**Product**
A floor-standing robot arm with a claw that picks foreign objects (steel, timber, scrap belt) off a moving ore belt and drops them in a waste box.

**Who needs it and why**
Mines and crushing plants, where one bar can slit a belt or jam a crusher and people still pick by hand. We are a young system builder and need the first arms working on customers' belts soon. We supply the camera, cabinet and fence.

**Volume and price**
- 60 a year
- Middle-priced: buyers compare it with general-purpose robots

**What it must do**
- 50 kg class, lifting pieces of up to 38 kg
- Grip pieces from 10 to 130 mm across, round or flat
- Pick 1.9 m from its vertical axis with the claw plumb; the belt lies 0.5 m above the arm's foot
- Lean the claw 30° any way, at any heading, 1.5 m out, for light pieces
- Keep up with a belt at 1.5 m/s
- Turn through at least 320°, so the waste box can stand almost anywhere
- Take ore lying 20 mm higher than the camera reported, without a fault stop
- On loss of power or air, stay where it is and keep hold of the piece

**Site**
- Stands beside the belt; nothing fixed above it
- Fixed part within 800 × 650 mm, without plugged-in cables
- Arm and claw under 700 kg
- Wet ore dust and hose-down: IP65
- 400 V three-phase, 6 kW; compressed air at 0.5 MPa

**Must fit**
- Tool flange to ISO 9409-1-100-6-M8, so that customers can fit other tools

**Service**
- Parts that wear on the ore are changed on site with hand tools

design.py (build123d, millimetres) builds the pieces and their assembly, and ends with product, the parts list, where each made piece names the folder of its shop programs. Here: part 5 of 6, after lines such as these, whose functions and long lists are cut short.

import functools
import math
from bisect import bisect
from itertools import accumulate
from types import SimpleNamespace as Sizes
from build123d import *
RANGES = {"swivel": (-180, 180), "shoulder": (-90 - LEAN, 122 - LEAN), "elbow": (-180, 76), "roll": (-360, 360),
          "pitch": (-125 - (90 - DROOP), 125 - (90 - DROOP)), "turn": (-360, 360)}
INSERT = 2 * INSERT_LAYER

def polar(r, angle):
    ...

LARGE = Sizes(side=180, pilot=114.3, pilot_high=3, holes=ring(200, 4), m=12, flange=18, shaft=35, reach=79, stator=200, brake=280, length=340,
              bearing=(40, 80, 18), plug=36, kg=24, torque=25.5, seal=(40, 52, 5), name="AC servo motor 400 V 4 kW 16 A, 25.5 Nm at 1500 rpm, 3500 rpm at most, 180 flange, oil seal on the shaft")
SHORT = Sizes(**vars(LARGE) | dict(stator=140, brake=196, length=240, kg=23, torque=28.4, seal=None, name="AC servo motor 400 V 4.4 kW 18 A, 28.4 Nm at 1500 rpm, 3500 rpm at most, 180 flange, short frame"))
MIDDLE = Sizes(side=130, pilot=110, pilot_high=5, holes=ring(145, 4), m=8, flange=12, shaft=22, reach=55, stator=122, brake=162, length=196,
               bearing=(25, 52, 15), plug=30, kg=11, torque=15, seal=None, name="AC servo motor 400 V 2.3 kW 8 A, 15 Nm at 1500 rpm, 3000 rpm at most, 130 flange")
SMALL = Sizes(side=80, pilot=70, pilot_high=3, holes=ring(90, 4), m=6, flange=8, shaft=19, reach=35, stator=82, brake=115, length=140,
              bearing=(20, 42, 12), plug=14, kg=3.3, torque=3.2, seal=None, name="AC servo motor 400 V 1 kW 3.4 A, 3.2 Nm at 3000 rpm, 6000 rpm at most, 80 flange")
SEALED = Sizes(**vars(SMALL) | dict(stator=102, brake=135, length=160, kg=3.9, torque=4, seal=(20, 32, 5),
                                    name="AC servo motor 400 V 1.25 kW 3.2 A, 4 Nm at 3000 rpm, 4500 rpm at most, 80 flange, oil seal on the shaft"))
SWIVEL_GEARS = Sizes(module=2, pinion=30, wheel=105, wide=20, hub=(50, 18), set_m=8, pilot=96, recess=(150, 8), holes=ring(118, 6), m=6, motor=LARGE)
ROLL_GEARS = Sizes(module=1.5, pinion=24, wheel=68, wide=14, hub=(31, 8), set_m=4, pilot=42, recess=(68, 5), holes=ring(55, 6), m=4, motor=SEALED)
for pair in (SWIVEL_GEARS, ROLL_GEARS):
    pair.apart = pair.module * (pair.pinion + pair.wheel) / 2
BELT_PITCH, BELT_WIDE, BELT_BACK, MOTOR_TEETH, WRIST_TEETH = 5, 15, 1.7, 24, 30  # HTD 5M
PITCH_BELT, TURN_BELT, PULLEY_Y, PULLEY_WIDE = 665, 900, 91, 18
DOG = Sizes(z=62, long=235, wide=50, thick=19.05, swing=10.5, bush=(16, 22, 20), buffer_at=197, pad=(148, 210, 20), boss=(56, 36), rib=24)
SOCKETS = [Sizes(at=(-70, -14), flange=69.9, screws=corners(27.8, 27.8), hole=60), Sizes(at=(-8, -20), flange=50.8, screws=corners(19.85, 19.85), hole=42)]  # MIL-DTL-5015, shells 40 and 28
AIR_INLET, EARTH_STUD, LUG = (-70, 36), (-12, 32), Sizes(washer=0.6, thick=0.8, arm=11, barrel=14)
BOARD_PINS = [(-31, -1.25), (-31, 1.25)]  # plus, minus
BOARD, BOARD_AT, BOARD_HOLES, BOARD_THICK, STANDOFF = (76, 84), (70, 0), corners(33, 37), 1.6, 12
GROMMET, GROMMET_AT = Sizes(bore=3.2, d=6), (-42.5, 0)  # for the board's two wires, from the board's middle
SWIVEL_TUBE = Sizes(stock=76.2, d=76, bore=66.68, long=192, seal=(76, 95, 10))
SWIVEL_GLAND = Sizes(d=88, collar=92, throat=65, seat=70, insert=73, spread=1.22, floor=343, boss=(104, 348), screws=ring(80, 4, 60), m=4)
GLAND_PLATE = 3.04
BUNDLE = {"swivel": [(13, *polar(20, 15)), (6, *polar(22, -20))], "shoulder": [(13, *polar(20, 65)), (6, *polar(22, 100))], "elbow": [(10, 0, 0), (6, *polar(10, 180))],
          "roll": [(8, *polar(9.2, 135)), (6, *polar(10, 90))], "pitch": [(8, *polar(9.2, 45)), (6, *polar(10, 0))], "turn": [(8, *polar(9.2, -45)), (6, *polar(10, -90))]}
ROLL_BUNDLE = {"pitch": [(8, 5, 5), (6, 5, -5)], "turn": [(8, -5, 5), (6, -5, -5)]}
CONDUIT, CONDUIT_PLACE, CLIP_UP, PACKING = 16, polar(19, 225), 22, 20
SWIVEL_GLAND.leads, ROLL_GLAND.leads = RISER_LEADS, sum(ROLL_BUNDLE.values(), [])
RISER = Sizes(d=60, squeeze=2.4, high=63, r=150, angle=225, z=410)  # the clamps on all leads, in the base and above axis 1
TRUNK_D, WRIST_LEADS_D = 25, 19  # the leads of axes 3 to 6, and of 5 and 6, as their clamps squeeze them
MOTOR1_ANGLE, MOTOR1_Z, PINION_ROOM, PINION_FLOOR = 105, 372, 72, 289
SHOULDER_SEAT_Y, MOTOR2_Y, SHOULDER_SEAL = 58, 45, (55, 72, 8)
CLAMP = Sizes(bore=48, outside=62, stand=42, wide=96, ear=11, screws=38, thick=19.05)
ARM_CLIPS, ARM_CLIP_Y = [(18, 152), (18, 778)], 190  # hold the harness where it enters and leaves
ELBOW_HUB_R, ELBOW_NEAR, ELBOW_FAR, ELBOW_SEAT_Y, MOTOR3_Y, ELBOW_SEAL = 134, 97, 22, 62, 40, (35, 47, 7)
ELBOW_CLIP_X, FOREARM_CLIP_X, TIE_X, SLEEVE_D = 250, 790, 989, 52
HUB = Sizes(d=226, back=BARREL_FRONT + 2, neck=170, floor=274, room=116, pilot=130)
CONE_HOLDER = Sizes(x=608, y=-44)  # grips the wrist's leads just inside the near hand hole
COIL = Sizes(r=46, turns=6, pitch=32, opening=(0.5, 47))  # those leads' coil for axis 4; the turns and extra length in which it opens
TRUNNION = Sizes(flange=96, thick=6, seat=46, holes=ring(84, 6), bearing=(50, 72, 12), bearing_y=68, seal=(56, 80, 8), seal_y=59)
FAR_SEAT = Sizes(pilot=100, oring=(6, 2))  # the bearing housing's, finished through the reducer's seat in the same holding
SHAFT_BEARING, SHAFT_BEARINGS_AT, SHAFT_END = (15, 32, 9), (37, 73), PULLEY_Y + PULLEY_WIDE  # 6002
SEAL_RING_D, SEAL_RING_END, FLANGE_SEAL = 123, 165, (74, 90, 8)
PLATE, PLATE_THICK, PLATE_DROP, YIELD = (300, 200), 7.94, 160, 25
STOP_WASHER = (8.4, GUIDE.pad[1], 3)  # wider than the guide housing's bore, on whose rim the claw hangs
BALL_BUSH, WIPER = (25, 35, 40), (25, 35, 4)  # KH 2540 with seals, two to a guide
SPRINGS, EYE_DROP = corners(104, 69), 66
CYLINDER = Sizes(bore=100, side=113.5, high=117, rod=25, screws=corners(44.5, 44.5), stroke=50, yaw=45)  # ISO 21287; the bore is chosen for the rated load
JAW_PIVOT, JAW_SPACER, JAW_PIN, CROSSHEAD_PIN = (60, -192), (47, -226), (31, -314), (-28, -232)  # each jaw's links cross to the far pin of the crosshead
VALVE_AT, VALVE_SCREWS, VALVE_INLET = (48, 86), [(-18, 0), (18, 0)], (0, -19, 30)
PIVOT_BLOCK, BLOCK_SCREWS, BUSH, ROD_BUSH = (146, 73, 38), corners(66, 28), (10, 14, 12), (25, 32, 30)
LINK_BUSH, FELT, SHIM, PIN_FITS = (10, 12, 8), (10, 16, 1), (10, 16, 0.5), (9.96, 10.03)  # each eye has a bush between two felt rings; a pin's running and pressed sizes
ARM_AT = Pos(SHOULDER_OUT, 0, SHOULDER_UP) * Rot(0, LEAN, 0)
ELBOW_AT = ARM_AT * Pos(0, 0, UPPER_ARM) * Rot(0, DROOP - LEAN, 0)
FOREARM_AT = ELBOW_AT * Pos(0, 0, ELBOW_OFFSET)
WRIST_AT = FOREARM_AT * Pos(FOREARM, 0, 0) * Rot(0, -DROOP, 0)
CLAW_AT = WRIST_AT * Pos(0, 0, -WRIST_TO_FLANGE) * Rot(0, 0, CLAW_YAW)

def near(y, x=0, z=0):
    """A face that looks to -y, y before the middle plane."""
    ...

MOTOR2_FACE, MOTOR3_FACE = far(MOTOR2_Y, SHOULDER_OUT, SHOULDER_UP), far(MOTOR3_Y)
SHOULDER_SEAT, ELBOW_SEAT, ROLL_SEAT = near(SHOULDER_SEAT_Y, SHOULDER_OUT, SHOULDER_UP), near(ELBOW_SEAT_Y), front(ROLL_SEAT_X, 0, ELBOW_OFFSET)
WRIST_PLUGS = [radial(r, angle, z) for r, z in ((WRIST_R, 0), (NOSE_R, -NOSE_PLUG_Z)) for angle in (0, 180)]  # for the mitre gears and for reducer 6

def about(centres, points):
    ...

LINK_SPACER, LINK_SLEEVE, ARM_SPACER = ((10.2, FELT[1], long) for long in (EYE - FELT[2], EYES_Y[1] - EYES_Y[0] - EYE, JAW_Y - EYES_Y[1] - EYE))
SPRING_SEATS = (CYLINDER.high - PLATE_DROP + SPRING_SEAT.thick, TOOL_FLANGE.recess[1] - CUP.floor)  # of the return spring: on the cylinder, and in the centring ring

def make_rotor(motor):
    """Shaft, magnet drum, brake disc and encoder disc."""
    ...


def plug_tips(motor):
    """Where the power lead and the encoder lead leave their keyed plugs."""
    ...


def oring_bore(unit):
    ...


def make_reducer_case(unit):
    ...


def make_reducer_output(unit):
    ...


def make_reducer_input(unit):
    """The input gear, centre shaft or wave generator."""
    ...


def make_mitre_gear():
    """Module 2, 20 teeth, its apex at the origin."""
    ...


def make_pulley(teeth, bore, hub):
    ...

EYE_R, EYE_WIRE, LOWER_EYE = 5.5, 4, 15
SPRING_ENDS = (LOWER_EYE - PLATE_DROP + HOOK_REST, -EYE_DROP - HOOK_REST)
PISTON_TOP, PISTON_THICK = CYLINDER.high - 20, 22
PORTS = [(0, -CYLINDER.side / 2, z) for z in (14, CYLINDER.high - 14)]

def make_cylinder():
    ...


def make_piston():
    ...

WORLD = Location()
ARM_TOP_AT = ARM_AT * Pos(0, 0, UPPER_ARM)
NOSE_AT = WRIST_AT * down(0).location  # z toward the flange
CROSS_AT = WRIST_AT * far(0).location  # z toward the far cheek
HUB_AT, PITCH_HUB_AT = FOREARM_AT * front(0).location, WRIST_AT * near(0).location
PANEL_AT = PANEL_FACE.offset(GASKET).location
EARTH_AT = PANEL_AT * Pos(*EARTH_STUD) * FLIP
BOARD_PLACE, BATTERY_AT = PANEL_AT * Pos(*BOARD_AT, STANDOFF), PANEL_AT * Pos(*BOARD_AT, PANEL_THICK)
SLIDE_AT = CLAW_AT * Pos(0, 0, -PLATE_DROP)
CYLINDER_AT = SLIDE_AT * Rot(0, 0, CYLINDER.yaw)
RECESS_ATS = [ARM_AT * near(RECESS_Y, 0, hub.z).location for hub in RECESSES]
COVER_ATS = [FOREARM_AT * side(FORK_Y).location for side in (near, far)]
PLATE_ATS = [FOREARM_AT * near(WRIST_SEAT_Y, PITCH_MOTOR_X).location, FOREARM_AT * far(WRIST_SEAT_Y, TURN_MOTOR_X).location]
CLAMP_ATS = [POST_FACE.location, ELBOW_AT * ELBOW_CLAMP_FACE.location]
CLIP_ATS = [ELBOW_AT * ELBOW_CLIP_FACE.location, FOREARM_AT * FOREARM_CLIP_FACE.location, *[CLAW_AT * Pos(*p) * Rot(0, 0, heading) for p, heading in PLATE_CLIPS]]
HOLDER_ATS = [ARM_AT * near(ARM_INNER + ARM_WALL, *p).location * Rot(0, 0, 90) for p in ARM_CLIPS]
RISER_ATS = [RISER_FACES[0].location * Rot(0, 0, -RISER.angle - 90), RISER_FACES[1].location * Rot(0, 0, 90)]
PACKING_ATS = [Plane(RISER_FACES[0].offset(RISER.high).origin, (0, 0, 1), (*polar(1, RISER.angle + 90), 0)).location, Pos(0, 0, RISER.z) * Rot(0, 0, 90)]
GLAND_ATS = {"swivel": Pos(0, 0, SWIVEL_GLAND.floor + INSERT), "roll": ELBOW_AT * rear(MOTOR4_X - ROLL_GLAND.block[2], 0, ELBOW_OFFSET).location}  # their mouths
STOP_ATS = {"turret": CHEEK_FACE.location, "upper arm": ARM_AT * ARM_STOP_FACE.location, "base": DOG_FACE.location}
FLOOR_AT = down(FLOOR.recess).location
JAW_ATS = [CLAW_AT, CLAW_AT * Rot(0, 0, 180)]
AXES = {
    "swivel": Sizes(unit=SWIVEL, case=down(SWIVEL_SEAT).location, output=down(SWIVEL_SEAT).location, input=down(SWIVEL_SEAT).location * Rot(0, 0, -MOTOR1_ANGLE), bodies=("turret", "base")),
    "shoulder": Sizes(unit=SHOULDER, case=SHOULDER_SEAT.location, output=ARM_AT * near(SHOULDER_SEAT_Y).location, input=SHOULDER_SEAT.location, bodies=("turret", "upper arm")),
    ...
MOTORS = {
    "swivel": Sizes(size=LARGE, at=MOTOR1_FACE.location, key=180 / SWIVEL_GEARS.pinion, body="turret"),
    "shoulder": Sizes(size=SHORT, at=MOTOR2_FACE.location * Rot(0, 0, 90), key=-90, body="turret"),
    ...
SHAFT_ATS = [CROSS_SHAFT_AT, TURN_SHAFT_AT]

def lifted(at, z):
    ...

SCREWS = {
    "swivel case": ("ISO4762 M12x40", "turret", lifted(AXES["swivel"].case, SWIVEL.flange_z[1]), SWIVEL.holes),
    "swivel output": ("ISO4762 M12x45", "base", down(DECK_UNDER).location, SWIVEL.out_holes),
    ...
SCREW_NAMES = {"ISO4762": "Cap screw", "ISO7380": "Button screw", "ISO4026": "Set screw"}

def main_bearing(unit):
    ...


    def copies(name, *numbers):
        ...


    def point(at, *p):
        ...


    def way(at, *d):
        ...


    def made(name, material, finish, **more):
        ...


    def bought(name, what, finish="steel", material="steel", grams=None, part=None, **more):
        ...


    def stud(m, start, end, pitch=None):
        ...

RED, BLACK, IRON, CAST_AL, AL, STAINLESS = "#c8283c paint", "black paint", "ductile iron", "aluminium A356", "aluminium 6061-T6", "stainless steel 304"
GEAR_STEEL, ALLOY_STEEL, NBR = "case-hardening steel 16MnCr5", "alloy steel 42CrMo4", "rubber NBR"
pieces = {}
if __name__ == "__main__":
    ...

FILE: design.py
    for entry in [
        made("Base", IRON, BLACK), made("Turret", IRON, RED), made("Upper arm", IRON, RED), made("Elbow housing", CAST_AL, RED), made("Forearm", CAST_AL, RED),
        made("Belt cover", CAST_AL, RED), made("Wrist body", CAST_AL, RED), made("Motor hood", "PA12", RED), made("Forearm hub", AL, RED), made("Seal ring", AL, RED),
        made("Shoulder cover", "aluminium 5052-H32", RED), made("Elbow cover", "aluminium 5052-H32", RED), made("Harness clamp", AL, RED), made("Clamp cap", AL, RED),
        made("Floor plate", "aluminium 5052-H32", "aluminium"), made("Floor gasket", NBR, "black rubber"), made("Stop dog", "structural steel S355", "blackened steel"), made("Connector panel", "mild steel S235", "zinc steel"),
        *[made(name, "acetal (POM)", "#c8283c plastic") for name in ("Buffer", "Shoulder buffer", "Swivel buffer")], made("Battery cover", "PA12", BLACK), made("Battery gasket", NBR, "black rubber"),
        *[made(f"{axis} {name}", *stuff) for axis in ("Swivel", "Roll") for name, *stuff in (("gland", AL, "aluminium"), ("dust plug", NBR, "black rubber"), ("gland plate", STAINLESS, "stainless steel"))],
        made("Pitch hub", ALLOY_STEEL, "blackened steel"), made("Spring seat", AL, "aluminium"),
        made("Cover gasket", NBR, "black rubber"), made("Panel gasket", NBR, "black rubber"), made("Battery board", "FR4", "green"), made("Motor plate", "mild steel S235", "zinc steel"),
        made("Swivel gear", GEAR_STEEL, "steel"), made("Swivel pinion", GEAR_STEEL, "steel"), made("Roll gear", GEAR_STEEL, "steel"), made("Roll pinion", GEAR_STEEL, "steel"),
        made("Swivel tube", ALLOY_STEEL, "blackened steel"), made("Roll tube", ALLOY_STEEL, "blackened steel"), made("Bearing housing", AL, "aluminium"), made("Trunnion", ALLOY_STEEL, "steel"),
        made("Bearing sleeve", ALLOY_STEEL, "steel"), made("Wrist shaft", ALLOY_STEEL, "steel"), made("Tool flange", ALLOY_STEEL, "blackened steel"),
        made("Top plate", AL, "aluminium"), made("Lower plate", AL, "aluminium"), made("Centring ring", AL, "aluminium"), made("Guide rod", "steel C45", "chrome"), made("Guide housing", AL, "aluminium"),
        made("Crosshead", "steel C45", "blackened steel"), made("Pivot block", AL, "aluminium"), made("Jaw arm", STAINLESS, "stainless steel"), made("Jaw web", STAINLESS, "stainless steel"),
        made("Jaw link", "structural steel S355", "blackened steel"), made("Jaw spacer", "stainless steel 303", "stainless steel"), made("Tines", "stainless steel 420", "stainless steel"),
        made("Long pin", ALLOY_STEEL, "blackened steel"), made("Short pin", ALLOY_STEEL, "blackened steel"), made("Spring", STAINLESS, "stainless steel"), made("Return spring", "spring steel", "steel"),
        bought("Power socket", "round power supply socket, shell 40, 500 V, 10 poles 46 A and 24 poles 13 A, IP67", "#4a4f45 paint", "aluminium", 240),
        bought("Signal socket", "round socket, shell 28, 37 poles 13 A, IP67", "#4a4f45 paint", "aluminium", 110),
        bought("Air inlet", "push-in bulkhead fitting 10 mm, M16x1.5", "nickel", "brass", 45, threads=stud(16, 0, -22, 1.5)),
        bought("Earth lug", "angled earth ring lug M5, 2.5 mm2", "tin", "copper", 2), bought("Earth lock washer", "toothed lock washer DIN 6798 A 5.3"),
        bought("Clamp grommet", "slit rubber grommet bush 25x48x19", "black rubber", NBR, 32), bought("Cover cap", "end cap VK 90x8, NBR on steel", "#2a2c2e plastic", NBR, 45),
        *[bought(name, f"rubber-lined cable clamp NW {d} with M6 stud", "#d8d8d4 plastic", "PA6", grams, threads=stud(6, 0, -10)) for name, d, grams in
          (("Harness holder", TRUNK_D, 24), ("Riser holder", RISER.d, 36), ("Forearm holder", WRIST_LEADS_D, 22))],
        bought("Riser packing", "rubber strip 20x3", "black rubber", NBR), bought("Stop pad", "rubber washer 25x40x3", "black rubber", NBR, 3),
        bought("Wire grommet", "rubber grommet for a 6 mm hole", "black rubber", NBR), bought("Breather drain", "breather drain plug M12, IP66", "nickel", "brass", 18, threads=stud(12, 0, -10)),
        {"Housing O-ring": {"bought": f"ORING {oring_bore(FAR_SEAT):g}x{FAR_SEAT.oring[1]}"}}, bought("Guide wiper", "wiper seal {}x{}x{} NBR".format(*WIPER), "black rubber", NBR, 4),
        {"Inlet nut": {"bought": "ISO4035 M16x1.5"}, "Earth nut": {"bought": "ISO4032 M5"}, "Plate washer": {"bought": "ISO7089 M5"}, "Dog washer": {"bought": "ISO7089 M16"},
         "Standoff": {"bought": f"STANDOFF M3x{STANDOFF}"}, "Nut": {"bought": "ISO4032 M6"}, "Clip": {"bought": "DIN6799 8"},
         "Shaft bearing inner": {"bought": "BEARING 6002"}, "Shaft bearing outer": {"bought": "BEARING 6002"}},  # the 6002 are sealed, 2RS
        *[bought(f"Dowel {d}", f"diamond dowel pin {d}x{2 * d}, hardened, with a press-fit shank", grams=grams) for d, grams in ((6, 2), (8, 5), (10, 10), (12, 17))],
        *[bought(name, "radial shaft seal {}x{}x{} NBR".format(*size), "black rubber", NBR, size[0] / 3) for name, size in
          (("Swivel tube seal", SWIVEL_TUBE.seal), ("Swivel input seal", LARGE.seal), ("Shoulder input seal", SHOULDER_SEAL), ("Elbow seal", ELBOW_SEAL), ("Roll input seal", SEALED.seal),
           ("Flange seal", FLANGE_SEAL), ("Trunnion seal", TRUNNION.seal))],
        bought("Dog bush", "hardened steel bush 16x22x20", grams=28), bought("Buffer sleeve", "steel spacer sleeve 6.2x8x12.7", grams=2), bought("Flange washer", "washer DIN 7349 8.4x21x4", grams=9),
        bought("Conduit clip", "conduit clip NW 16 with M6 stud", "black plastic", "PA6", 14, threads=stud(6, 0, -10)),
        bought("Motor pulley", f"timing pulley HTD {MOTOR_TEETH}-5M-15, bore 19 with keyway", grams=130, part=make_pulley(MOTOR_TEETH, SMALL.shaft, 10)),
        bought("Wrist pulley", f"timing pulley HTD {WRIST_TEETH}-5M-15, bore 14 with keyway", grams=200), bought("Pulley washer", "shaft end washer 4.5x20x2", grams=5),
        bought("Pitch belt", f"timing belt HTD {PITCH_BELT}-5M-15", "black rubber", "rubber CR", 40), bought("Turn belt", f"timing belt HTD {TURN_BELT}-5M-15", "black rubber", "rubber CR", 55),
        *[bought(f"Trunnion bearing {name}", "ball bearing 6910-2RS 50x72x12", grams=grams) for name, grams in (("inner", 45), ("outer", 85))],
        bought("Mitre gear", "hardened mitre gear, module 2, 20 teeth, bore 12 with keyway", grams=130, part=make_mitre_gear()),
        bought("Gear key", "parallel key DIN 6885 A 4x4x14", grams=2), bought("Pulley key", "parallel key DIN 6885 A 5x5x14", grams=3),
        *[bought(name, "plain bush {}x{}x{}".format(*size), "bronze", "sintered bronze", grams) for name, size, grams in
          (("Rod bush", ROD_BUSH, 64), ("Pivot bush", BUSH, 7))],
        *[bought(f"{name} guide bush", "linear ball bush KH 2540 PP, {}x{}x{}, sealed and greased".format(*BALL_BUSH), grams=66) for name in ("Upper", "Lower")],
        bought("Link bush", "PTFE-lined wrapped bush ISO 3547 {}x{}x{}".format(*LINK_BUSH), "bronze", "sintered bronze", 2), bought("Felt ring", "oiled felt washer {}x{}x{}".format(*FELT), "#d8d2c0 plastic", "felt"),
        *[bought(name, "steel spacer sleeve {:g}x{:g}x{:g}".format(*size)) for name, size in (("Link spacer", LINK_SPACER), ("Link sleeve", LINK_SLEEVE), ("Arm spacer", ARM_SPACER))],
        bought("Pin shim", "shim washer DIN 988 {}x{}x{}".format(*SHIM)),
        bought("Valve", "5/2 double solenoid valve 24 V 2 W, IP65, with push-in fittings and a non-return inlet", "aluminium", "aluminium", 190), bought("Stop washer", "large washer {}x{}x{}".format(*STOP_WASHER), grams=28),
        bought("Upper eye bolt", "eye bolt M6x70", grams=17, threads=stud(6, 30, EYE_DROP + 10)), bought("Lower eye bolt", "eye bolt M6x20", grams=7, threads=stud(6, EYE_R + 3, LOWER_EYE + 15)),
        *[bought(name, "compact pneumatic cylinder ISO 21287, bore 100, stroke 50, rod 25 extended by 50, double acting, with two end switches", "aluminium", material, grams, part) for name, material, grams, part in
          (("Cylinder", "aluminium", 2100, make_cylinder()), ("Piston", "steel", 850, make_piston()))],
    ]:
        pieces |= entry

    bodies = {name: [] for name in ("base", "turret", "upper arm", "elbow", "forearm", "wrist", "flange", "slide", "piston", "right jaw", "left jaw", "right links", "left links", "cross shaft", "dog",
                                    *[f"{axis} rotor" for axis in AXES], *[f"{axis} input" for axis in ("swivel", "roll", "pitch", "turn")])}
    INPUT = {axis: f"{axis} input" if f"{axis} input" in bodies else f"{axis} rotor" for axis in AXES}
    REDUCER, MOTOR, BOLTS = {}, {}, {}  # the copies of each axis's reducer and motor, and of each set of screws
    for name, axis in AXES.items():
        unit, title = axis.unit, name.capitalize()
        solids = {"case": make_reducer_case(unit), "output": make_reducer_output(unit), "input": make_reducer_input(unit), "bearing": main_bearing(unit)}
        density = 1000 * unit.kg / sum(solid.volume * (len(unit.bearings) if part == "bearing" else 1) for part, solid in solids.items())
        for part, solid in solids.items():
            pieces |= bought(f"{title} reducer {part}", unit.name, "steel" if part != "case" else RED if name in ("shoulder", "elbow") else "blackened steel", grams=density * solid.volume, part=solid)
        pieces[f"{title} O-ring"] = {"bought": f"ORING {oring_bore(unit):g}x{unit.oring[1]}"}
        REDUCER[name] = [f"{title} reducer {part}-1" for part in ("case", "output", "input")] + copies(f"{title} reducer bearing", *range(1, len(unit.bearings) + 1))
        bodies[axis.bodies[0]] += [REDUCER[name][0], *REDUCER[name][3:], f"{title} O-ring-1"]
        bodies[axis.bodies[1]].append(REDUCER[name][1])
        bodies[INPUT[name]].append(REDUCER[name][2])
    for title, size in (("Large", LARGE), ("Short", SHORT), ("Middle", MIDDLE), ("Small", SMALL), ("Sealed", SEALED)):
        for part, share, finish in (("stator", 0.58, BLACK), ("rotor", 0.22, "steel"), ("brake", 0.14, BLACK), ("encoder", 0.04, "black plastic"), ("bearing", 0.01, "steel")):
            pieces |= bought(f"{title} motor {part}", size.name + ", with thermal protector, 24 V brake and 17 bit absolute encoder", finish, grams=1000 * size.kg * share, part=make_rotor(size) if part == "rotor" else None)
        for k, name in enumerate((name for name, motor in MOTORS.items() if motor.size is size), 1):
            MOTOR[name] = [f"{title} motor {part}-{k}" for part in ("stator", "rotor", "brake", "encoder")] + copies(f"{title} motor bearing", 2 * k - 1, 2 * k)
            bodies[MOTORS[name].body] += [MOTOR[name][0], *MOTOR[name][2:]]
            bodies[f"{name} rotor"].append(MOTOR[name][1])
    counts = {}
    for role, (size, body, _, points) in SCREWS.items():
        name = f"{SCREW_NAMES[size.split()[0]]} {size.split()[1]}"
        pieces[name], counts[name] = {"bought": size}, counts.get(name, 0) + len(points)
        BOLTS[role] = copies(name, *range(counts[name] - len(points) + 1, counts[name] + 1))
        bodies[body] += BOLTS[role]
    for body, names in {
        "dog": ["Stop dog-1"],
        "turret": ["Turret-1", "Swivel tube seal-1", "Swivel input seal-1", "Shoulder input seal-1", "Harness clamp-1", "Clamp cap-1", "Clamp grommet-1", "Riser holder-2", "Riser packing-2",
                   "Swivel gland-1", *copies("Swivel dust plug", 1, 2), *copies("Swivel gland plate", 1, 2), *copies("Shoulder buffer", 1, 2), *copies("Buffer sleeve", 1, 2, 3, 4)],
        "upper arm": ["Upper arm-1", "Shoulder cover-1", "Elbow cover-1", "Dowel 12-2", "Dowel 10-1", *copies("Buffer", 1, 2), *copies("Buffer sleeve", 5, 6), *copies("Harness holder", 1, 2)],
        "elbow": ["Elbow housing-1", "Motor hood-1", "Harness clamp-2", "Clamp cap-2", "Clamp grommet-2", "Conduit clip-1", "Roll input seal-1", *copies("Elbow seal", 1, 2),
                  "Roll gland-1", *copies("Roll dust plug", 1, 2), "Roll gland plate-1"],
        "forearm": ["Forearm-1", "Forearm hub-1", "Roll tube-1", *copies("Plate washer", *range(1, 9)), *copies("Dowel 8", 1, 3), "Conduit clip-2", "Forearm holder-1", "Bearing housing-1",
                    "Trunnion bearing outer-1", "Trunnion seal-1", "Housing O-ring-1", "Pitch belt-1", "Turn belt-1", *copies("Flange washer", *range(1, 13)),
                    *[c for name in ("Cover gasket", "Belt cover", "Cover cap", "Motor plate") for c in copies(name, 1, 2)]],
        "wrist": ["Wrist body-1", "Dowel 6-1", "Trunnion-1", "Trunnion bearing inner-1", "Bearing sleeve-1", "Seal ring-1", "Flange seal-1", *copies("Shaft bearing outer", 1, 2, 3, 4),
                  "Pitch hub-1", "Dowel 8-4"],
        "flange": ["Tool flange-1", "Dowel 6-2", "Top plate-1", "Centring ring-1", "Dowel 8-2", "Valve-1", *copies("Conduit clip", 3, 4), *copies("Nut", *range(1, 9)),
                   *[c for name in ("Guide housing", "Upper guide bush", "Lower guide bush", "Guide wiper") for c in copies(name, 1, 2)], *[c for name in ("Upper eye bolt", "Spring") for c in copies(name, 1, 2, 3, 4)]],
        "slide": ["Lower plate-1", "Cylinder-1", "Pivot block-1", "Rod bush-1", "Return spring-1", "Spring seat-1", *[c for name in ("Guide rod", "Stop pad", "Stop washer") for c in copies(name, 1, 2)],
                  *copies("Pivot bush", 1, 2, 3, 4), *copies("Lower eye bolt", 1, 2, 3, 4), *copies("Nut", *range(9, 17))],
        "piston": ["Piston-1", "Crosshead-1", *copies("Short pin", 1, 2), *copies("Link spacer", 1, 3), *copies("Pin shim", 1, 2, 3, 4), *copies("Clip", 17, 18, 19, 20)],
        "right jaw": [*copies("Jaw arm", 1, 2), "Jaw web-1", "Tines-1", "Jaw spacer-1", "Link spacer-2", "Link sleeve-1", *copies("Arm spacer", 1, 2), *copies("Long pin", 1, 2, 3, 4), *copies("Clip", *range(1, 9))],
        "left jaw": [*copies("Jaw arm", 3, 4), "Jaw web-2", "Tines-2", "Jaw spacer-2", "Link spacer-4", "Link sleeve-2", *copies("Arm spacer", 3, 4), *copies("Long pin", 5, 6, 7, 8), *copies("Clip", *range(9, 17))],
        "right links": [*copies("Jaw link", 1, 2), *copies("Link bush", 1, 2, 3, 4), *copies("Felt ring", *range(1, 9))],
        "left links": [*copies("Jaw link", 3, 4), *copies("Link bush", 5, 6, 7, 8), *copies("Felt ring", *range(9, 17))],
        "swivel input": ["Swivel gear-1"], "swivel rotor": ["Swivel pinion-1"], "roll input": ["Roll gear-1"], "roll rotor": ["Roll pinion-1"],
        "pitch input": ["Wrist pulley-1", "Pulley washer-1"], "pitch rotor": ["Motor pulley-1"], "turn rotor": ["Motor pulley-2"],
        "cross shaft": ["Wrist shaft-1", "Mitre gear-1", "Gear key-1", "Pulley key-1", "Wrist pulley-2", "Pulley washer-2", *copies("Shaft bearing inner", 1, 2)],
        "turn input": ["Wrist shaft-2", "Mitre gear-2", "Gear key-2", "Pulley key-2", "Pulley washer-3", *copies("Shaft bearing inner", 3, 4)],
    }.items():
        bodies[body] += names

    def hinge(name, on, moves, at, axis=(0, 0, 1), **more):
        return {"name": name, "type": "hinge", "on": on, "moves": moves, "at": point(at, 0, 0, 0), "axis": way(at, *axis), **more}

    X, Y, Z = (1, 0, 0), (0, 1, 0), (0, 0, 1)
    joints = [hinge(name, on, moves, at, axis, range=list(RANGES[name])) for name, on, moves, at, axis in (
        ("swivel", "base", "turret", AXES["swivel"].case, (0, 0, -1)), ("shoulder", "turret", "upper arm", AXES["shoulder"].case, (0, 0, -1)), ("elbow", "upper arm", "elbow", AXES["elbow"].case, (0, 0, -1)),
        ("roll", "elbow", "forearm", AXES["roll"].case, Z), ("pitch", "forearm", "wrist", WRIST_AT, Y), ("turn", "wrist", "flange", AXES["turn"].case, Z))]
    joints += [hinge(f"{name} rotor", motor.body, f"{name} rotor", motor.at) for name, motor in MOTORS.items()]
    joints += [hinge(body, AXES[name].bodies[0], body, AXES[name].input) for name, body in INPUT.items() if body.endswith("input")]
    joints += [hinge("cross shaft", "wrist", "cross shaft", lifted(CROSS_AT, SHAFT_BEARINGS_AT[1])), hinge("dog", "base", "dog", lifted(STOP_ATS["base"], DOG.thick / 2), range=[0, 2 * DOG.swing]),
               {"name": "yield", "type": "slide", "on": "flange", "moves": "slide", "at": point(CYLINDER_AT, 0, 0, 0), "axis": way(CLAW_AT), "range": [0, YIELD]},
               {"name": "grip", "type": "slide", "on": "slide", "moves": "piston", "at": point(CYLINDER_AT, 0, 0, 0), "axis": way(CLAW_AT, 0, 0, -1), "range": [0, CYLINDER.stroke]}]

    for side, jaw in zip(("right", "left"), JAW_ATS):
        joints += [hinge(f"{side} jaw", "slide", f"{side} jaw", jaw * near(0, *JAW_PIVOT).location), hinge(f"{side} links", "piston", f"{side} links", jaw * near(0, *CROSSHEAD_PIN).location)]

    # Rated torque, peak torque and speed. Torque is the motor's through the gearing at 80%, or the reducer's own rating if that is less.
    RATINGS = {"swivel": (1960, 4900, 150), "shoulder": (3600, 7800, 130), "elbow": (1450, 3600, 148), "roll": (295, 740, 220), "pitch": (281, 433, 220), "turn": (140, 204, 285)}

    # Supply, from the cabinet (380-400 V three-phase, 6 kW), which is left out: its cables end at the two sockets.
    #   Drives, 400 V, rated and peak for a second: 1: 16 and 32 A, 2: 18 and 39 A, on 4 x 2.5 mm2; 3: 8 and 20 A, on 4 x 1.5 mm2; 4 to 6: 3.4 and 9 A, on 4 x 0.75 mm2. Power socket.
    #   At its axis's top speed each motor's back voltage is 340 V or less. The controller caps the total draw, cabinet included, at 6 kW, so axis 2 never has top speed and rated torque together: that would take 8.2 kW.
    #   Brakes: 24 V, 1.3 A (1, 2), 0.9 A (3), 0.4 A (4 to 6), from the brake relays, on a pair in each motor's power lead. They close without power.
    #   Encoders: 5 V, 0.15 A each and a serial pair, from their drives, each on a screened lead. Signal socket.
    #   Battery board: 3.6 V, 0.3 mA, on two wires to the signal socket, where the six encoder leads take it up.
    #   Claw: 24 V, 0.1 A a coil, from two outputs of the controller; the cylinder's end switches go to two inputs. One lead from the signal socket, inside the black conduit.
    #   Air: 0.5 MPa through the conduit to the valve. The valve keeps its place without power and its inlet shuts without air, so the claw stays shut.
    #   Stop buttons and the fence's switch act in the cabinet, in two channels: they cut the drives' contactors and drop the brakes.
    #   Earth: a core in each power lead, and a wire from the power socket to a lug on the panel's stud.
    #   Overload: the cabinet's breakers and 24 V fuses guard the leads, each drive limits its current, and each motor's thermal protector reports through its encoder.
    def leg(body, at, *points):
        return [(body, Vector(point(at, *p))) for p in points]

    def headings(stops):
        points = [p for _, p in stops]
        chords = [b - a for a, b in zip(points, points[1:])]
        return [(a / a.dot(a) + b / b.dot(b)).normalized() for a, b in zip(chords[:1] + chords, chords + chords[-1:])]

    def lane(stops, u, v):
        """The same way, at (u, v) from the middle of its bundle, which the swivel gland spreads."""
        side, out = Vector(Z), []
        for (body, p), along in zip(stops, headings(stops)):
            side, spread = (Vector(Y), SWIVEL_GLAND.spread) if (body, p) in in_gland else ((side - along * side.dot(along)).normalized(), 1)
            out.append((body, p + (side * u + along.cross(side) * v) * spread))
        return out

    def run(d, finish, stops):
        return {"d": d, "finish": finish, "through": [[body, [round(v, 2) for v in p], [round(v, 4) for v in w]] for (body, p), w in zip(stops, headings(stops))]}

    def from_panel(place, u=0, v=0, back=14):
        return leg("base", PANEL_AT, *[(place[0] + u, place[1] + v, -z) for z in (back, back + 30)])

    def to_plug(name, k):
        motor = MOTORS[name]
        x, y, z = plug_tips(motor.size)[k]
        return leg(motor.body, motor.at, (x, y + motor.size.plug, z), (x, y, z))

    def through(body, at, along, long):
        """Straight through a ring."""
        return leg(body, at, *[[k * long * v for v in along] for k in (-1, 1)])

    POWER, SIGNAL = (socket.at for socket in SOCKETS)
    # A bow behind the panel lets it be drawn off by 200 with its leads on. From their clamp they lie once round the base, 1 m free for axis 1's twist.
    bow = leg("base", Pos(0, 0, PACKING_ATS[0].position.Z), (-272, -12), *about([(-198, 25)], [polar(63, a) for a in (165, 120, 80, 40, 0)]), (-135, 5), (-135, -48), (-130, -75))
    in_gland = leg("turret", GLAND_ATS["swivel"], (0, 0, -INSERT - 3), (0, 0, GLAND_PLATE))
    riser = (bow + through("base", PACKING_ATS[0], Z, 12) + leg("base", WORLD, (-50, -141, 72), (10, -150, 69), (95, -115, 63), (130, -30, 58), (130, 66, 55), (130, 80, 55), (111, 126, 55), (65, 145, 55), (19, 126, 55),
                                                                (0, 80, 55), (0, 70, 55.5), (0, 49, 61), (0, 23, 78), (0, 6, 104), (0, 0, 135), (0, 0, 160), (0, 0, 270)) + in_gland + through("turret", PACKING_ATS[1], Z, 14))
    arch = leg("turret", WORLD, (-14, -4, 485), (-70, -14, 553), (-160, -28, 574), (-240, -42, 524), (-274, -45, 440))
    round_turret = leg("turret", WORLD, (-281, -58, 322), (-278, -118, 262), (-232, -210, 240), (-130, -275, 268), (-21, -290, 306), (122, -288, 340)) \
        + leg("upper arm", ARM_AT, (72, -278, -150), (54, -272, -54), (30, -252, 36), (18, -206, 104))
    waist = through("upper arm", ARM_AT * Pos(ARM_CLIPS[0][0], -ARM_CLIP_Y, ARM_CLIPS[0][1]), Z, 9) + leg("upper arm", ARM_AT, (24, -182, 225), (42, -172, 330), (48, -172, 480), (35, -172, 610), (22, -182, 705)) \
        + through("upper arm", ARM_AT * Pos(ARM_CLIPS[1][0], -ARM_CLIP_Y, ARM_CLIPS[1][1]), Z, 9)
    round_elbow = leg("upper arm", ARM_TOP_AT, (10, -212, -78), (-6, -262, -42), (2, -282, 18)) + leg("elbow", ELBOW_AT, (52, -274, 82), (116, -236, 134), (142, -182, 183))
    to_hood = leg("elbow", ELBOW_AT, (183, -154, 268), (172, -118, 296), (134, -86, 294), (98, -82, 260), (64, -58, 241))
    in_clamps = [through(body, lifted(at, CLAMP.stand), Y, 11) for body, at in zip(("turret", "elbow"), CLAMP_ATS)]
    trunk = riser + arch + in_clamps[0] + round_turret + waist + round_elbow + in_clamps[1] + to_hood

    def coil(u, v):
        """One of the four leads, which are formed into a coil side by side in the forearm's cone. It closes on to the holder in its last turn."""
        (early, run_in), points = COIL.opening, []
        run_out = CONE_HOLDER.x - 7 - HUB.floor - COIL.turns * COIL.pitch - run_in
        ends = (0.01, 0.04, 0.08, 0.13, 0.19)
        for t in (*ends, *[k / 8 for k in range(2, 8 * COIL.turns - 1)], *[COIL.turns - t for t in ends[::-1]]):
            shut, closed = max(1 - t / early, 0), max(1 + t - COIL.turns, 0)
            x = HUB.floor + COIL.pitch * t + run_in * math.sqrt(1 - shut ** 3) + run_out * (1 - math.sqrt(1 - closed ** 3))
            y, z = polar(COIL.r - (COIL.r - 0.9 * math.hypot(u, v)) * (shut + closed) ** 4, math.degrees(math.atan2(v, u)) + 360 * t)
            points.append((x, y + CONE_HOLDER.y * closed ** 4, z))
        return points

    def hollow_roll(name, k):
        """The leads are 2 m free from gland to holder. A full turn of axis 4 winds their coil up or down by one turn, to a radius of 39 or 55."""
        _, u, v = ROLL_BUNDLE[name][k]
        return (leg("elbow", FOREARM_AT, (52 - u / 2, u - 15, v + 11), (80, u, v), (86, u, v), (124, u, v), (HUB.floor - 12, u, v), (HUB.floor, u, v))
                + leg("forearm", FOREARM_AT, *coil(u, v), *[(CONE_HOLDER.x + x, CONE_HOLDER.y + 0.8 * u, 0.8 * v) for x in (-7, 7)]))

    # Each motor's two leads: their share of the trunk, and the ways on from there.
    LEADS = {
        "swivel": (riser, [leg("turret", WORLD, (-50, 8, 500), (-170, 10 + y, 540), (-255, 50 + y, 610), (-236, 76 + y, 674)) for y in (20, -20)]),
        "shoulder": (riser, [leg("turret", WORLD, (-55, 8, 475 + z / 2), (-175, 45, 480 + z), (-190, 185, 520 + z), (-60, 258, 570 + z)) for z in (20, -20)]),
        "elbow": (trunk, [leg("elbow", ELBOW_AT, (25, -14, 240 + z), (-40, 12, 210 + z), (-85, 90, 135 + z), (-146, 180, 62 + z)) for z in (17, -17)]),
        "roll": (trunk, [leg("elbow", ELBOW_AT, (36, -15, 255), (8, 22 + y, 282), (-4, 54 + y, 278)) for y in (-6, 6)]),
        "pitch": (trunk, [hollow_roll("pitch", k) + leg("forearm", FOREARM_AT, (636, -38, 0.4 * z), (658, -32, 0.98 * z), (700, -16, 1.1 * z), (760, 0, z), (866, -8, z), (905, 2, 0.92 * z), (919, 26, 0.55 * z), (900, 48, 0.27 * z)) for k, z in enumerate((47, -47))]),
        "turn": (trunk, [hollow_roll("turn", k) for k in (0, 1)])}
    cables = [run(d, "black rubber", from_panel(SOCKETS[k].at, -v / 2, -u / 2) + lane(share, u, v) + tails[k] + to_plug(name, k))
              for name, (share, tails) in LEADS.items() for k, (d, u, v) in enumerate(BUNDLE[name])]
    # Grey cloth sleeves, gathered at the clamps.
    cables += [run(d, "#8f8d88 plastic", stops) for d, stops in ((SLEEVE_D, arch + in_clamps[0][:1]), (SLEEVE_D, in_clamps[0][1:] + round_turret + waist[:1]), (SLEEVE_D, waist[-1:] + round_elbow + in_clamps[1][:1]),
                                                                 (SLEEVE_D - 8, in_clamps[1][1:] + to_hood[:2]), (TRUNK_D + 5, to_hood[1:]), (TRUNK_D + 5, waist[1:-1]))]

    # The conduit is tied to the sleeves. For the full turns of axis 4 it hangs in a bow on the forearm's far side
    conduit = (lane(riser, *CONDUIT_PLACE) + leg("turret", WORLD, (-20, -8, 492), (-150, 12, 548), (-254, 10, 496), (-282, 14, 390), (-300, -44, 276), (-246, -164, 224), (-142, -240, 262), (-28, -268, 332))
               + leg("upper arm", ARM_AT, (-9, -254, -162), (-2, -256, -50), (-6, -256, 32), (3, -252, 136), (32, -252, 240), (56, -252, 340), (76, -252, 463), (75, -252, 591), (44, -252, 710))
               + leg("upper arm", ARM_TOP_AT, (12, -250, -135), (-34, -274, -89), (-46, -304, -47), (-8, -318, -2))
               + leg("elbow", ELBOW_AT, (44, -308, 42), (113, -266, 99), (154, -228, 163), (160, -212, 231), (156, -182, 280), (112, -118, 318), (40, -82, 320), (-28, -28, 324), (-24, 48, 341), (96, 46, 357))
               + through("elbow", lifted(CLIP_ATS[0], CLIP_UP), X, 12)
               + leg("elbow", FOREARM_AT, (340, 22, 130), (412, 120, 72), (462, 236, 24)) + leg("forearm", FOREARM_AT, (556, 268, 20), (634, 190, 56), (672, 90, 86), (716, -6, 86)) + through("forearm", lifted(CLIP_ATS[1], CLIP_UP), X, 12)
               + leg("forearm", FOREARM_AT, (905, -96, 76), (952, -127, 47), (TIE_X, -132, 17), (1054, -135, -40), (1081, -135, -109))
               + leg("flange", WRIST_AT, (-92, -120, -192), (-152, -166, -250), (-132, -228, -254), (-52, -224, -220), (-12, -160, -192)))
    # Two clips hold the conduit's end on the top plate. Hose and lead go on from there to the valve with slack, so that no pull reaches them.
    conduit += through("flange", lifted(CLIP_ATS[2], CLIP_UP), X, 12) + leg("flange", CLAW_AT, (72, -14, CLIP_UP)) + through("flange", lifted(CLIP_ATS[3], CLIP_UP), X, 14)
    on_valve = CLAW_AT * Pos(*VALVE_AT)
    cables.append(run(CONDUIT, "black rubber", leg("base", PANEL_AT, (*AIR_INLET, -16), (*AIR_INLET, -24)) + conduit))
    cables.append(run(10, "black rubber", conduit[-2:] + leg("flange", on_valve, (52, -15, 31), (61, -3, 55), (53, -3, 78), (31, -10, 88), (9, -17, 78), (*VALVE_INLET[:2], 55), (*VALVE_INLET[:2], 48), VALVE_INLET)))
    cables.append(run(5, "black rubber", from_panel(SIGNAL, -10, -8) + conduit + leg("flange", on_valve, (55, -25, 22), (78, -31, 20), (98, -35, 19), (112, -18, 17), (94, 0, 14), (88, 0, 14), (54, 0, 14))))
    # Air from the valve to both ends of the cylinder, each in a loop that takes up the claw's yield.
    LOOPS = [([(92, 116, 66), (160, 136, 0), (204, 150, -63)], [(190, 80, 29), (152, -20, 8), (132, -88, 9), (92, -92, 13)]),
             ([(76, 72, 70), (126, 42, 52), (141, -20, 22), (112, -98, 10), (34, -116, -17)], [(8, -130, 80), (40, -128, 36), (84, -104, 62)])]
    for x, (_, y, z), (upper, lower) in zip((7, -7), PORTS, LOOPS):
        cables.append(run(6, "black rubber", leg("flange", CLAW_AT, (VALVE_AT[0] + x, VALVE_AT[1], 40), (VALVE_AT[0] + x + 8, VALVE_AT[1] + x / 2, 62), *upper)
                          + leg("slide", SLIDE_AT, *lower) + leg("slide", CYLINDER_AT, (0, y - 36, z), (0, y - 14, z))))
    for x, z in ((17, PISTON_TOP - 10), (-17, PISTON_TOP - 10 - CYLINDER.stroke)):  # end switches, wired through the valve's plug
        cables.append(run(3, "black rubber", leg("slide", CYLINDER_AT, (x, CYLINDER.side / 2, z), (x, CYLINDER.side / 2 + 20, z + 6)) + leg("slide", SLIDE_AT, (x - 50, 105, 100))
                          + leg("flange", CLAW_AT, (x / 3 - 14, 118, -10), (x / 3 - 3, 110, 12), (x / 3 - 3, VALVE_AT[1] + 10, 14))))
    for pin, finish in zip(BOARD_PINS, ("red plastic", "black plastic")):
        over = leg("base", BOARD_PLACE, (*pin, BOARD_THICK), (*pin, 14), *[((pin[0] + GROMMET_AT[0]) / 2 + x, pin[1], 18) for x in (4, -4)], *[(GROMMET_AT[0], 0.64 * pin[1], z) for z in (14, -5, -STANDOFF - 30)])
        cables.append(run(1.6, finish, over + leg("base", PANEL_AT, (SIGNAL[0] + 25, SIGNAL[1] / 2 + pin[1], -58)) + from_panel(SIGNAL, 14, pin[1] / 2)[::-1]))
    cables.append(run(4, "#9bb52a plastic", from_panel(POWER, 0, 16) + from_panel(EARTH_STUD, LUG.arm, back=LUG.washer + LUG.barrel)[::-1]))
    # Ties hold the conduit to the fork and five times to the sleeves; one behind the plate's first clip keeps it from creeping.
    cables.append(run(3, "white plastic", leg("flange", lifted(CLIP_ATS[2], CLIP_UP), *[(12, *polar(CONDUIT / 2 + 1.5, a)) for a in range(0, 361, 45)], (12, CONDUIT / 2, 22))))
    cables.append(run(3, "white plastic", leg("forearm", FOREARM_AT, *[(TIE_X, y, z) for y, z in ((-142, 17), (-127, 46), (-88, 69), (0, 70), (88, 69), (118, 44), (124, 0), (122, -44), (88, -69), (0, -70), (-88, -69), (-120, -40), (-142, 14))])))
    for (body, on_sleeve), colour in ((round_turret[4], "black"), (round_turret[8], "white"), (waist[-1], "white"), (round_elbow[2], "white"), (to_hood[0], "black")):
        k = min(range(1, len(conduit) - 1), key=lambda k: (conduit[k][1] - on_sleeve).length)
        across = conduit[k][1] - on_sleeve
        plane = Plane(on_sleeve, across, across.cross(headings(conduit)[k]).cross(across))
        band = [polar(SLEEVE_D / 2 + 1, a) for a in range(60, 301, 40)] + about([(across.length, 0)], [polar(CONDUIT / 2 + 1.5, a) for a in (-60, 0, 60)])
        cables.append(run(3, f"{colour} plastic", leg(body, plane.location, *band, band[0])))

    def put(names, at=WORLD, d=Z, travel=60, **more):
        return {"put": [names] if isinstance(names, str) else names, "from": way(at, *d), "travel": travel, **more}

    def drive(role, travel=None):
        size, _, at, _ = SCREWS[role]
        return put(BOLTS[role], at, Z, travel or int(size.split("x")[1]) + 4)

    def group(name, *steps):
        return {"group": name, "steps": [{"put": [step] if isinstance(step, str) else step} if not isinstance(step, dict) else step for step in steps]}

    def reducer(name, *steps):
        """A reducer with its O-ring, and its centre gear if it has one."""
        return group(f"{name} reducer", REDUCER[name], put(f"{name.capitalize()} O-ring-1", AXES[name].case, Z if name == "pitch" else (0, 0, -1), 110), *steps)

    def geared_motor(name, *seal):
        return group(f"{name} motor", MOTOR[name], *[put(copy, MOTORS[name].at, (0, 0, -1)) for copy in (*seal, f"{name.capitalize()} pinion-1")], drive(f"{name} pinion"))

    def belt_motor(name, k):
        return [group(f"{name} motor", MOTOR[name], put(f"Motor plate-{k}", PLATE_ATS[k - 1]), drive(f"{name} motor"), put(f"Motor pulley-{k}", PLATE_ATS[k - 1]), drive(f"{name} pulley")),
                put(f"@{name} motor", PLATE_ATS[k - 1], Z, 170), put(copies("Plate washer", *range(4 * k - 3, 4 * k + 1)), PLATE_ATS[k - 1]), drive(f"{name} plate"), put(f"Wrist pulley-{k}", PLATE_ATS[k - 1]), put(f"Pulley washer-{k}", PLATE_ATS[k - 1]), drive(f"{name} end"),
                {"put": [f"{name.capitalize()} belt-1"], "in_place": "wound"}]

    def belt_cover(name, k):
        return [put(f"Cover gasket-{k}", COVER_ATS[k - 1]), put(f"Belt cover-{k}", COVER_ATS[k - 1]), drive(f"{name} cover"), put(f"Cover cap-{k}", COVER_ATS[k - 1])]

    def buffers(body, name, *sleeves):
        return [put(copies(name, 1, 2), STOP_ATS[body]), put(copies("Buffer sleeve", *sleeves), STOP_ATS[body]), drive(f"{body} buffers")]

    def gland(name, *plates):
        """The slit layers go round the leads, and the plate pushes both home."""
        return [*[put(copy, GLAND_ATS[name], Z, 30) for copy in copies(f"{name.capitalize()} dust plug", 1, 2)], *plates, drive(f"{name} gland")]

    def cartridge(name, housing, k):
        """A wrist shaft with its mitre gear. Each bearing is pressed on by its inner ring, while the outer one slides in. Shims under its flange set the backlash"""
        at, rings = SHAFT_ATS[k - 1], lambda n: [f"Shaft bearing inner-{n}", f"Shaft bearing outer-{n}"]
        return group(f"{name} cartridge", housing, group(f"{name} shaft", f"Wrist shaft-{k}", put(rings(2 * k), at, (0, 0, -1), 80)), put(f"@{name} shaft", at, Z, 100), put(rings(2 * k - 1), at, (0, 0, -1)),
                     put([f"Gear key-{k}", f"Pulley key-{k}"], at, X), put(f"Mitre gear-{k}", at, (0, 0, -1)), drive(f"{name} mitre"))

    def eye_bolts(name, first, eye, tail):
        """Each takes its first nut aside, and its second behind the plate."""
        return [step for k in (1, 2, 3, 4) for step in (group(f"{name} eye {k}", f"{name} eye bolt-{k}", put(f"Nut-{first + 4 + k}", CLAW_AT, tail)),
                                                         put(f"@{name} eye {k}", CLAW_AT, eye), put(f"Nut-{first + k}", CLAW_AT, tail))]

    def jaw_steps(side, k):
        """The welded arms take their tines aside; two more pins hang the jaw on block and links."""
        at, pins = JAW_ATS[k], lambda n: [put(copies("Long pin", n, n + 1), JAW_ATS[k], Y, 110), put(copies("Clip", *range(2 * n - 1, 2 * n + 3)), JAW_ATS[k], X, 30)]
        return [group(f"{side} jaw", f"Jaw web-{k + 1}", put(f"Jaw arm-{2 * k + 1}", at, NEAR), put(f"Jaw arm-{2 * k + 2}", at, Y), put(f"Jaw spacer-{k + 1}", at, (-1, 0, 0)),
                      drive(f"{side} spacer 0"), drive(f"{side} spacer 1"), put(f"Tines-{k + 1}", at, BACK), *pins(4 * k + 3)), put(f"@{side} jaw", at, X, 120),
                *[put(names, at, X) for names in (copies("Felt ring", *[8 * k + n for n in (3, 4, 7, 8)]), f"Link sleeve-{k + 1}", f"Link spacer-{2 * k + 2}", copies("Arm spacer", 2 * k + 1, 2 * k + 2))], *pins(4 * k + 1)]

    def link_steps(n, side):
        """A link takes its bushes aside, and goes on the crosshead's pin between two felt rings."""
        at = JAW_ATS[(n - 1) // 2]
        return [group(f"link {n}", f"Jaw link-{n}", put(copies("Link bush", 2 * n - 1, 2 * n), at, side)),
                *[put(name, at, side) for name in (f"Felt ring-{4 * n - 2 - (side == Y)}", f"@link {n}", f"Felt ring-{4 * n - 3 + (side == Y)}", f"Pin shim-{n}")]]

    BACK, NEAR = (0, 0, -1), (0, -1, 0)
    order = [
        {"put": ["Base-1"]}, put("Swivel tube-1", travel=140), put("Dowel 12-1", travel=130), drive("swivel drain"), put("Breather drain-1", d=Y),
        put("Riser holder-1", RISER_ATS[0], Z, 150), put("Riser packing-1", PACKING_ATS[0], Z, 30),
        *buffers("base", "Swivel buffer", 7, 8, 9, 10), *[put(name, STOP_ATS["base"]) for name in ("Stop dog-1", "Dog bush-1", "Dog washer-1")], drive("dog"),
        group("turret", "Turret-1", put("Swivel gland-1", d=BACK, travel=90), put("Swivel tube seal-1", d=BACK), put("Riser holder-2", RISER_ATS[1]), put("Riser packing-2"),
              reducer("swivel", put("Swivel gear-1"), drive("swivel gear")), put("@swivel reducer", d=BACK), drive("swivel case")),
        put("@turret", travel=200), drive("swivel output"), geared_motor("swivel", "Swivel input seal-1"), put("@swivel motor", travel=120), drive("swivel motor"), drive("swivel plugs", 450),
        put("Shoulder input seal-1", MOTOR2_FACE.location), reducer("shoulder"), put("@shoulder reducer", SHOULDER_SEAT.location, Z, 160), drive("shoulder case"),
        put(MOTOR["shoulder"], MOTOR2_FACE.location, Z, 120), drive("shoulder motor"), drive("shoulder input"), drive("shoulder plugs", 360),
        *buffers("turret", "Shoulder buffer", 1, 2, 3, 4),
        group("upper arm", "Upper arm-1", put(["Dowel 12-2", "Dowel 10-1"], ARM_AT, Y), put(copies("Harness holder", 1, 2), HOLDER_ATS[0], Z, 140), *buffers("upper arm", "Buffer", 5, 6)),
        put("@upper arm", RECESS_ATS[0]), drive("shoulder output"),
        group("elbow", "Elbow housing-1", put("Elbow seal-1", ELBOW_AT, Y), reducer("elbow"), put("@elbow reducer", AXES["elbow"].case, Z, 160), drive("elbow case"),
              put(MOTOR["elbow"], ELBOW_AT, Y, 100), drive("elbow motor"), drive("elbow input"), drive("elbow plugs", 220), put("Elbow seal-2", HUB_AT, BACK),
              reducer("roll", put("Roll gear-1", HUB_AT, BACK), drive("roll gear")), put("@roll reducer", HUB_AT, Z, 160), drive("roll case"),
              group("hub", "Forearm hub-1", put("Roll tube-1", HUB_AT, BACK), put("Dowel 8-1", HUB_AT, BACK), put("Dowel 8-3", HUB_AT)), put("@hub", HUB_AT, Z, 180), drive("roll output"),
              geared_motor("roll", "Roll input seal-1"), put("@roll motor", HUB_AT, BACK, 120), drive("roll motor"), drive("roll plugs")),
        put("@elbow", ELBOW_AT, Y), drive("elbow output"),
        *[step for k, name in enumerate(("shoulder", "elbow")) for step in (put(f"{name.capitalize()} cover-1", RECESS_ATS[k], Z, 100), drive(f"{name} recess"))],
        group("forearm", "Forearm-1", {"put": ["Forearm holder-1"], "path": [way(FOREARM_AT, 0, -12, 0), way(FOREARM_AT, 30, 0, 0), way(FOREARM_AT, 0, -170, 0)]}),
        put("@forearm", HUB_AT), *[{"put": names[3 * k:3 * k + 3], "path": [way(HUB_AT, 0, 0, 44), way(HUB_AT, *polar(80, 90 * k + 45), 0)]}
                                   for names in (copies("Flange washer", *range(1, 13)), BOLTS["forearm"]) for k in range(4)],
        group("wrist body", "Wrist body-1", *[put(name, PITCH_HUB_AT) for name in ("Dowel 8-4", "Pitch hub-1", "Dowel 6-1")], drive("pitch hub")), put("@wrist body", WRIST_AT, BACK, 180),
        reducer("pitch"), put("@pitch reducer", CROSS_AT, BACK), drive("pitch case"), drive("pitch output"),
        cartridge("turn", "Bearing sleeve-1", 2), put("@turn cartridge", NOSE_AT, Z, 150), drive("sleeve"), cartridge("cross", "Trunnion-1", 1), put("@cross cartridge", CROSS_AT, Z, 100), drive("trunnion"),
        group("bearing housing", "Bearing housing-1", *[put(names, CROSS_AT, BACK) for names in (["Trunnion bearing inner-1", "Trunnion bearing outer-1"], "Trunnion seal-1", "Housing O-ring-1")]),
        put("@bearing housing", CROSS_AT), drive("bearing housing"),  # pressed home by the bearing's inner ring
        reducer("turn"), put("@turn reducer", NOSE_AT), put("Pulley washer-3", NOSE_AT), drive("wave end", 60), group("seal ring", "Seal ring-1", put("Flange seal-1", NOSE_AT)), put("@seal ring", NOSE_AT), drive("turn case"),
        group("tool flange", "Tool flange-1", put("Dowel 6-2", NOSE_AT, BACK), put("Dowel 8-2", NOSE_AT)), put("@tool flange", NOSE_AT), drive("turn output"), *[drive(f"wrist plug {k}") for k in range(len(WRIST_PLUGS))],
        *belt_motor("pitch", 1), *belt_motor("turn", 2),
        # Here the harness is drawn in and plugged at the motors; the wrist's leads go in tail first through the hand hole, and their coils follow turn by turn.
        # Then its glands and clamps are shut, the forearm's holder through that hole, and hood and covers go on.
        put("Roll gland-1", GLAND_ATS["roll"]), *gland("roll", put("Roll gland plate-1", GLAND_ATS["roll"])),
        *gland("swivel", *[{"put": [f"Swivel gland plate-{k}"], "path": [[0, 0, 20], way(WORLD, *polar(160, angle), 0)]} for k, angle in ((1, MOTOR1_ANGLE + 90), (2, 180))]),
        *[step for k, (body, at) in enumerate(zip(("turret", "elbow"), CLAMP_ATS), 1) for step in (
            *[put(f"{name}-{k}", at) for name in ("Harness clamp", "Clamp grommet", "Clamp cap")], drive(f"{body} clamp"), put(f"Conduit clip-{k}", CLIP_ATS[k - 1]))],
        put("Motor hood-1", HUB_AT, BACK, 200), drive("hood"), *belt_cover("pitch", 1), *belt_cover("turn", 2),
        group("panel", "Connector panel-1", put(copies("Standoff", 1, 2, 3, 4), PANEL_AT, BACK), put(["Power socket-1", "Signal socket-1", "Air inlet-1", "Wire grommet-1"], PANEL_AT), put("Inlet nut-1", PANEL_AT, BACK),
              drive("sockets"), drive("earth"), *[put(f"Earth {name}-1", EARTH_AT) for name in ("lock washer", "lug", "nut")], put("Battery board-1", BOARD_PLACE), drive("board")),
        put("Panel gasket-1", PANEL_AT), put("@panel", PANEL_AT), drive("panel"), put("Battery gasket-1", PANEL_AT), put("Battery cover-1", PANEL_AT), drive("battery cover"),
        put("Floor gasket-1", FLOOR_AT), put("Floor plate-1", FLOOR_AT), drive("floor"),
        put("Centring ring-1", CLAW_AT, BACK),
        group("top plate", "Top plate-1", *[step for k in (1, 2) for step in (
              group(f"guide {k}", f"Guide housing-{k}", put(f"Upper guide bush-{k}", CLAW_AT), put(f"Lower guide bush-{k}", CLAW_AT, BACK), put(f"Guide wiper-{k}", CLAW_AT, BACK)), put(f"@guide {k}", CLAW_AT, BACK))],
              drive("guides"), *eye_bolts("Upper", 0, BACK, Z), put("Valve-1", CLAW_AT), drive("valve"), put(copies("Conduit clip", 3, 4), CLAW_AT)),
        put("@top plate", CLAW_AT, BACK), drive("top plate"),
        group("claw", "Lower plate-1", put(["Cylinder-1", "Piston-1"], CLAW_AT, Z, 100), drive("cylinder"), put(copies("Guide rod", 1, 2), CLAW_AT), drive("rod feet"),
              *eye_bolts("Lower", 8, Z, BACK),
              group("pivot block", "Pivot block-1", put("Rod bush-1", CLAW_AT, BACK), put(copies("Pivot bush", 1, 4), CLAW_AT, NEAR), put(copies("Pivot bush", 2, 3), CLAW_AT, Y)),
              put("@pivot block", CLAW_AT, BACK), drive("blocks"), put("Crosshead-1", CLAW_AT, BACK), drive("crosshead"),
              *[step for k, jaw in enumerate(JAW_ATS) for step in (put(f"Short pin-{k + 1}", jaw, Y, 100), *link_steps(2 * k + 1, NEAR), put(f"Link spacer-{2 * k + 1}", jaw, Y))],
              *[step for k, jaw in enumerate(JAW_ATS) for step in (*link_steps(2 * k + 2, Y), put(copies("Clip", 17 + 2 * k, 18 + 2 * k), jaw, X, 30))],
              *jaw_steps("right", 0), *jaw_steps("left", 1), put("Spring seat-1", CLAW_AT), put("Return spring-1", CLAW_AT)),
        put("@claw", CLAW_AT, BACK, 100), *[put(copies(name, 1, 2), CLAW_AT, Z, 20) for name in ("Stop pad", "Stop washer")], drive("rod tops"),
        put(copies("Spring", 1, 4), CLAW_AT, X), put(copies("Spring", 2, 3), CLAW_AT, (-1, 0, 0))]  # the springs are stretched and hooked into their eyes

    product = {
        "name": "Six-axis foreign object removal arm with pneumatic claw",
        "yearly": 60,
        "pieces": pieces,
        "bodies": bodies,

        "joins": [[a, b, "press"] for a, b in (
            ("Swivel tube-1", "Base-1"), ("Roll tube-1", "Forearm hub-1"), ("Swivel gland-1", "Turret-1"), *[(f"{axis} dust plug-{k}", f"{axis} gland-1") for axis in ("Swivel", "Roll") for k in (1, 2)],
            ("Wire grommet-1", "Connector panel-1"), ("Trunnion seal-1", "Bearing housing-1"), ("Dowel 8-4", "Wrist body-1"),
            *[pair for k in range(1, 9) for pair in ((f"Link bush-{k}", f"Jaw link-{(k + 1) // 2}"), (f"Long pin-{k}", "Jaw arm-2" if k < 5 else "Jaw arm-4"))],
            ("Swivel tube seal-1", "Turret-1"), ("Shoulder input seal-1", "Turret-1"), ("Elbow seal-1", "Elbow housing-1"),
            ("Elbow seal-2", "Elbow housing-1"), ("Flange seal-1", "Seal ring-1"), ("Dowel 12-1", "Base-1"), ("Dowel 12-2", "Upper arm-1"), ("Dowel 10-1", "Upper arm-1"), ("Dowel 8-1", "Forearm hub-1"),
            ("Dowel 8-2", "Tool flange-1"), ("Dowel 8-3", "Forearm hub-1"), ("Dowel 6-1", "Pitch hub-1"), ("Dowel 6-2", "Tool flange-1"), ("Trunnion bearing inner-1", "Trunnion-1"),
            ("Swivel input seal-1", MOTOR["swivel"][0]), ("Roll input seal-1", MOTOR["roll"][0]), ("Rod bush-1", "Pivot block-1"),
            *[pair for k in (1, 2) for pair in ((f"Cover cap-{k}", f"Belt cover-{k}"), (f"Short pin-{k}", "Crosshead-1"))],
            *[(f"{name}-{k}", f"Guide housing-{k}") for name in ("Upper guide bush", "Lower guide bush", "Guide wiper") for k in (1, 2)],
            *[pair for k in (1, 2, 3, 4) for pair in ((f"Standoff-{k}", "Connector panel-1"), (f"Pivot bush-{k}", "Pivot block-1"), (f"Shaft bearing inner-{k}", f"Wrist shaft-{(k + 1) // 2}"))])]
        + [[f"Shaft bearing outer-{k}", "Trunnion-1" if k < 3 else "Bearing sleeve-1", "glue"] for k in (1, 2, 3, 4)]  # retaining compound
        + [[f"{a}-{k}", f"{b}-{k}", "clamp"] for a, b in (("Clamp grommet", "Harness clamp"), ("Riser packing", "Riser holder")) for k in (1, 2)]
        + [[f"Jaw arm-{k}", f"Jaw web-{(k + 1) // 2}", "weld"] for k in (1, 2, 3, 4)],  # TIG fillets
        "joints": joints,
        "stops": [{"joint": "yield", "at": 0, "between": ["Stop pad-1", "Guide housing-1"]}, {"joint": "yield", "at": YIELD, "between": ["Spring seat-1", "Centring ring-1"]},
                  *[{"joint": "dog", "at": at, "between": ["Stop dog-1", f"Swivel buffer-{k}"]} for at, k in ((0, 1), (2 * DOG.swing, 2))],
                  *[{"joint": "grip", "at": at, "between": ["Piston-1", "Cylinder-1"]} for at in (0, CYLINDER.stroke)]],
        "followers": [{"joint": "dog", "between": ["Stop dog-1", "Turret-1"], "pushed": True}],
        "loops": [{"between": [f"{side} links", f"{side} jaw"], "at": point(jaw, JAW_PIN[0], 0, JAW_PIN[1]), "axis": way(jaw, *Y)} for side, jaw in zip(("right", "left"), JAW_ATS)],
        "couples": [*[{"follows": INPUT[name], "drive": name, "ratio": way_round * AXES[name].unit.ratio, "between": [REDUCER[name][2], REDUCER[name][1]], "unit": True}
                      for name, way_round in zip(AXES, (-1, 1, 1, 1, -1, -1))],
                    {"follows": "swivel rotor", "drive": "swivel input", "ratio": SWIVEL_GEARS.wheel / SWIVEL_GEARS.pinion, "between": ["Swivel pinion-1", "Swivel gear-1"]},
                    {"follows": "roll rotor", "drive": "roll input", "ratio": ROLL_GEARS.wheel / ROLL_GEARS.pinion, "between": ["Roll pinion-1", "Roll gear-1"]},
                    {"follows": "cross shaft", "drive": "turn input", "ratio": -1, "between": ["Mitre gear-1", "Mitre gear-2"]},
                    {"follows": "pitch rotor", "drive": "pitch input", "between": ["Motor pulley-1", "Wrist pulley-1"], "belt": "Pitch belt-1"},
                    {"follows": "turn rotor", "drive": "cross shaft", "between": ["Motor pulley-2", "Wrist pulley-2"], "belt": "Turn belt-1"}],  # motor 6 also turns with axis 5
        "springs": [{"copy": f"Spring-{k}", "from": ["flange", point(CLAW_AT, x, y, SPRING_ENDS[1])], "to": ["slide", point(CLAW_AT, x, y, SPRING_ENDS[0])]} for k, (x, y) in enumerate(SPRINGS, 1)]
        + [{"copy": "Return spring-1", "from": ["flange", point(CLAW_AT, 0, 0, SPRING_SEATS[1])], "to": ["slide", point(CLAW_AT, 0, 0, SPRING_SEATS[0])]}],
        "drives": [{"joint": name, "by": MOTOR[name][:2], "rated": rated, "peak": peak, "speed": speed, "brake": True, **({"with": "pitch"} if name == "turn" else {})} for name, (rated, peak, speed) in RATINGS.items()]
        + [{"joint": "grip", "by": ["Cylinder-1", "Piston-1"], "rated": 3680, "peak": 3920, "speed": 150}],  # shutting and opening, at 0.5 MPa
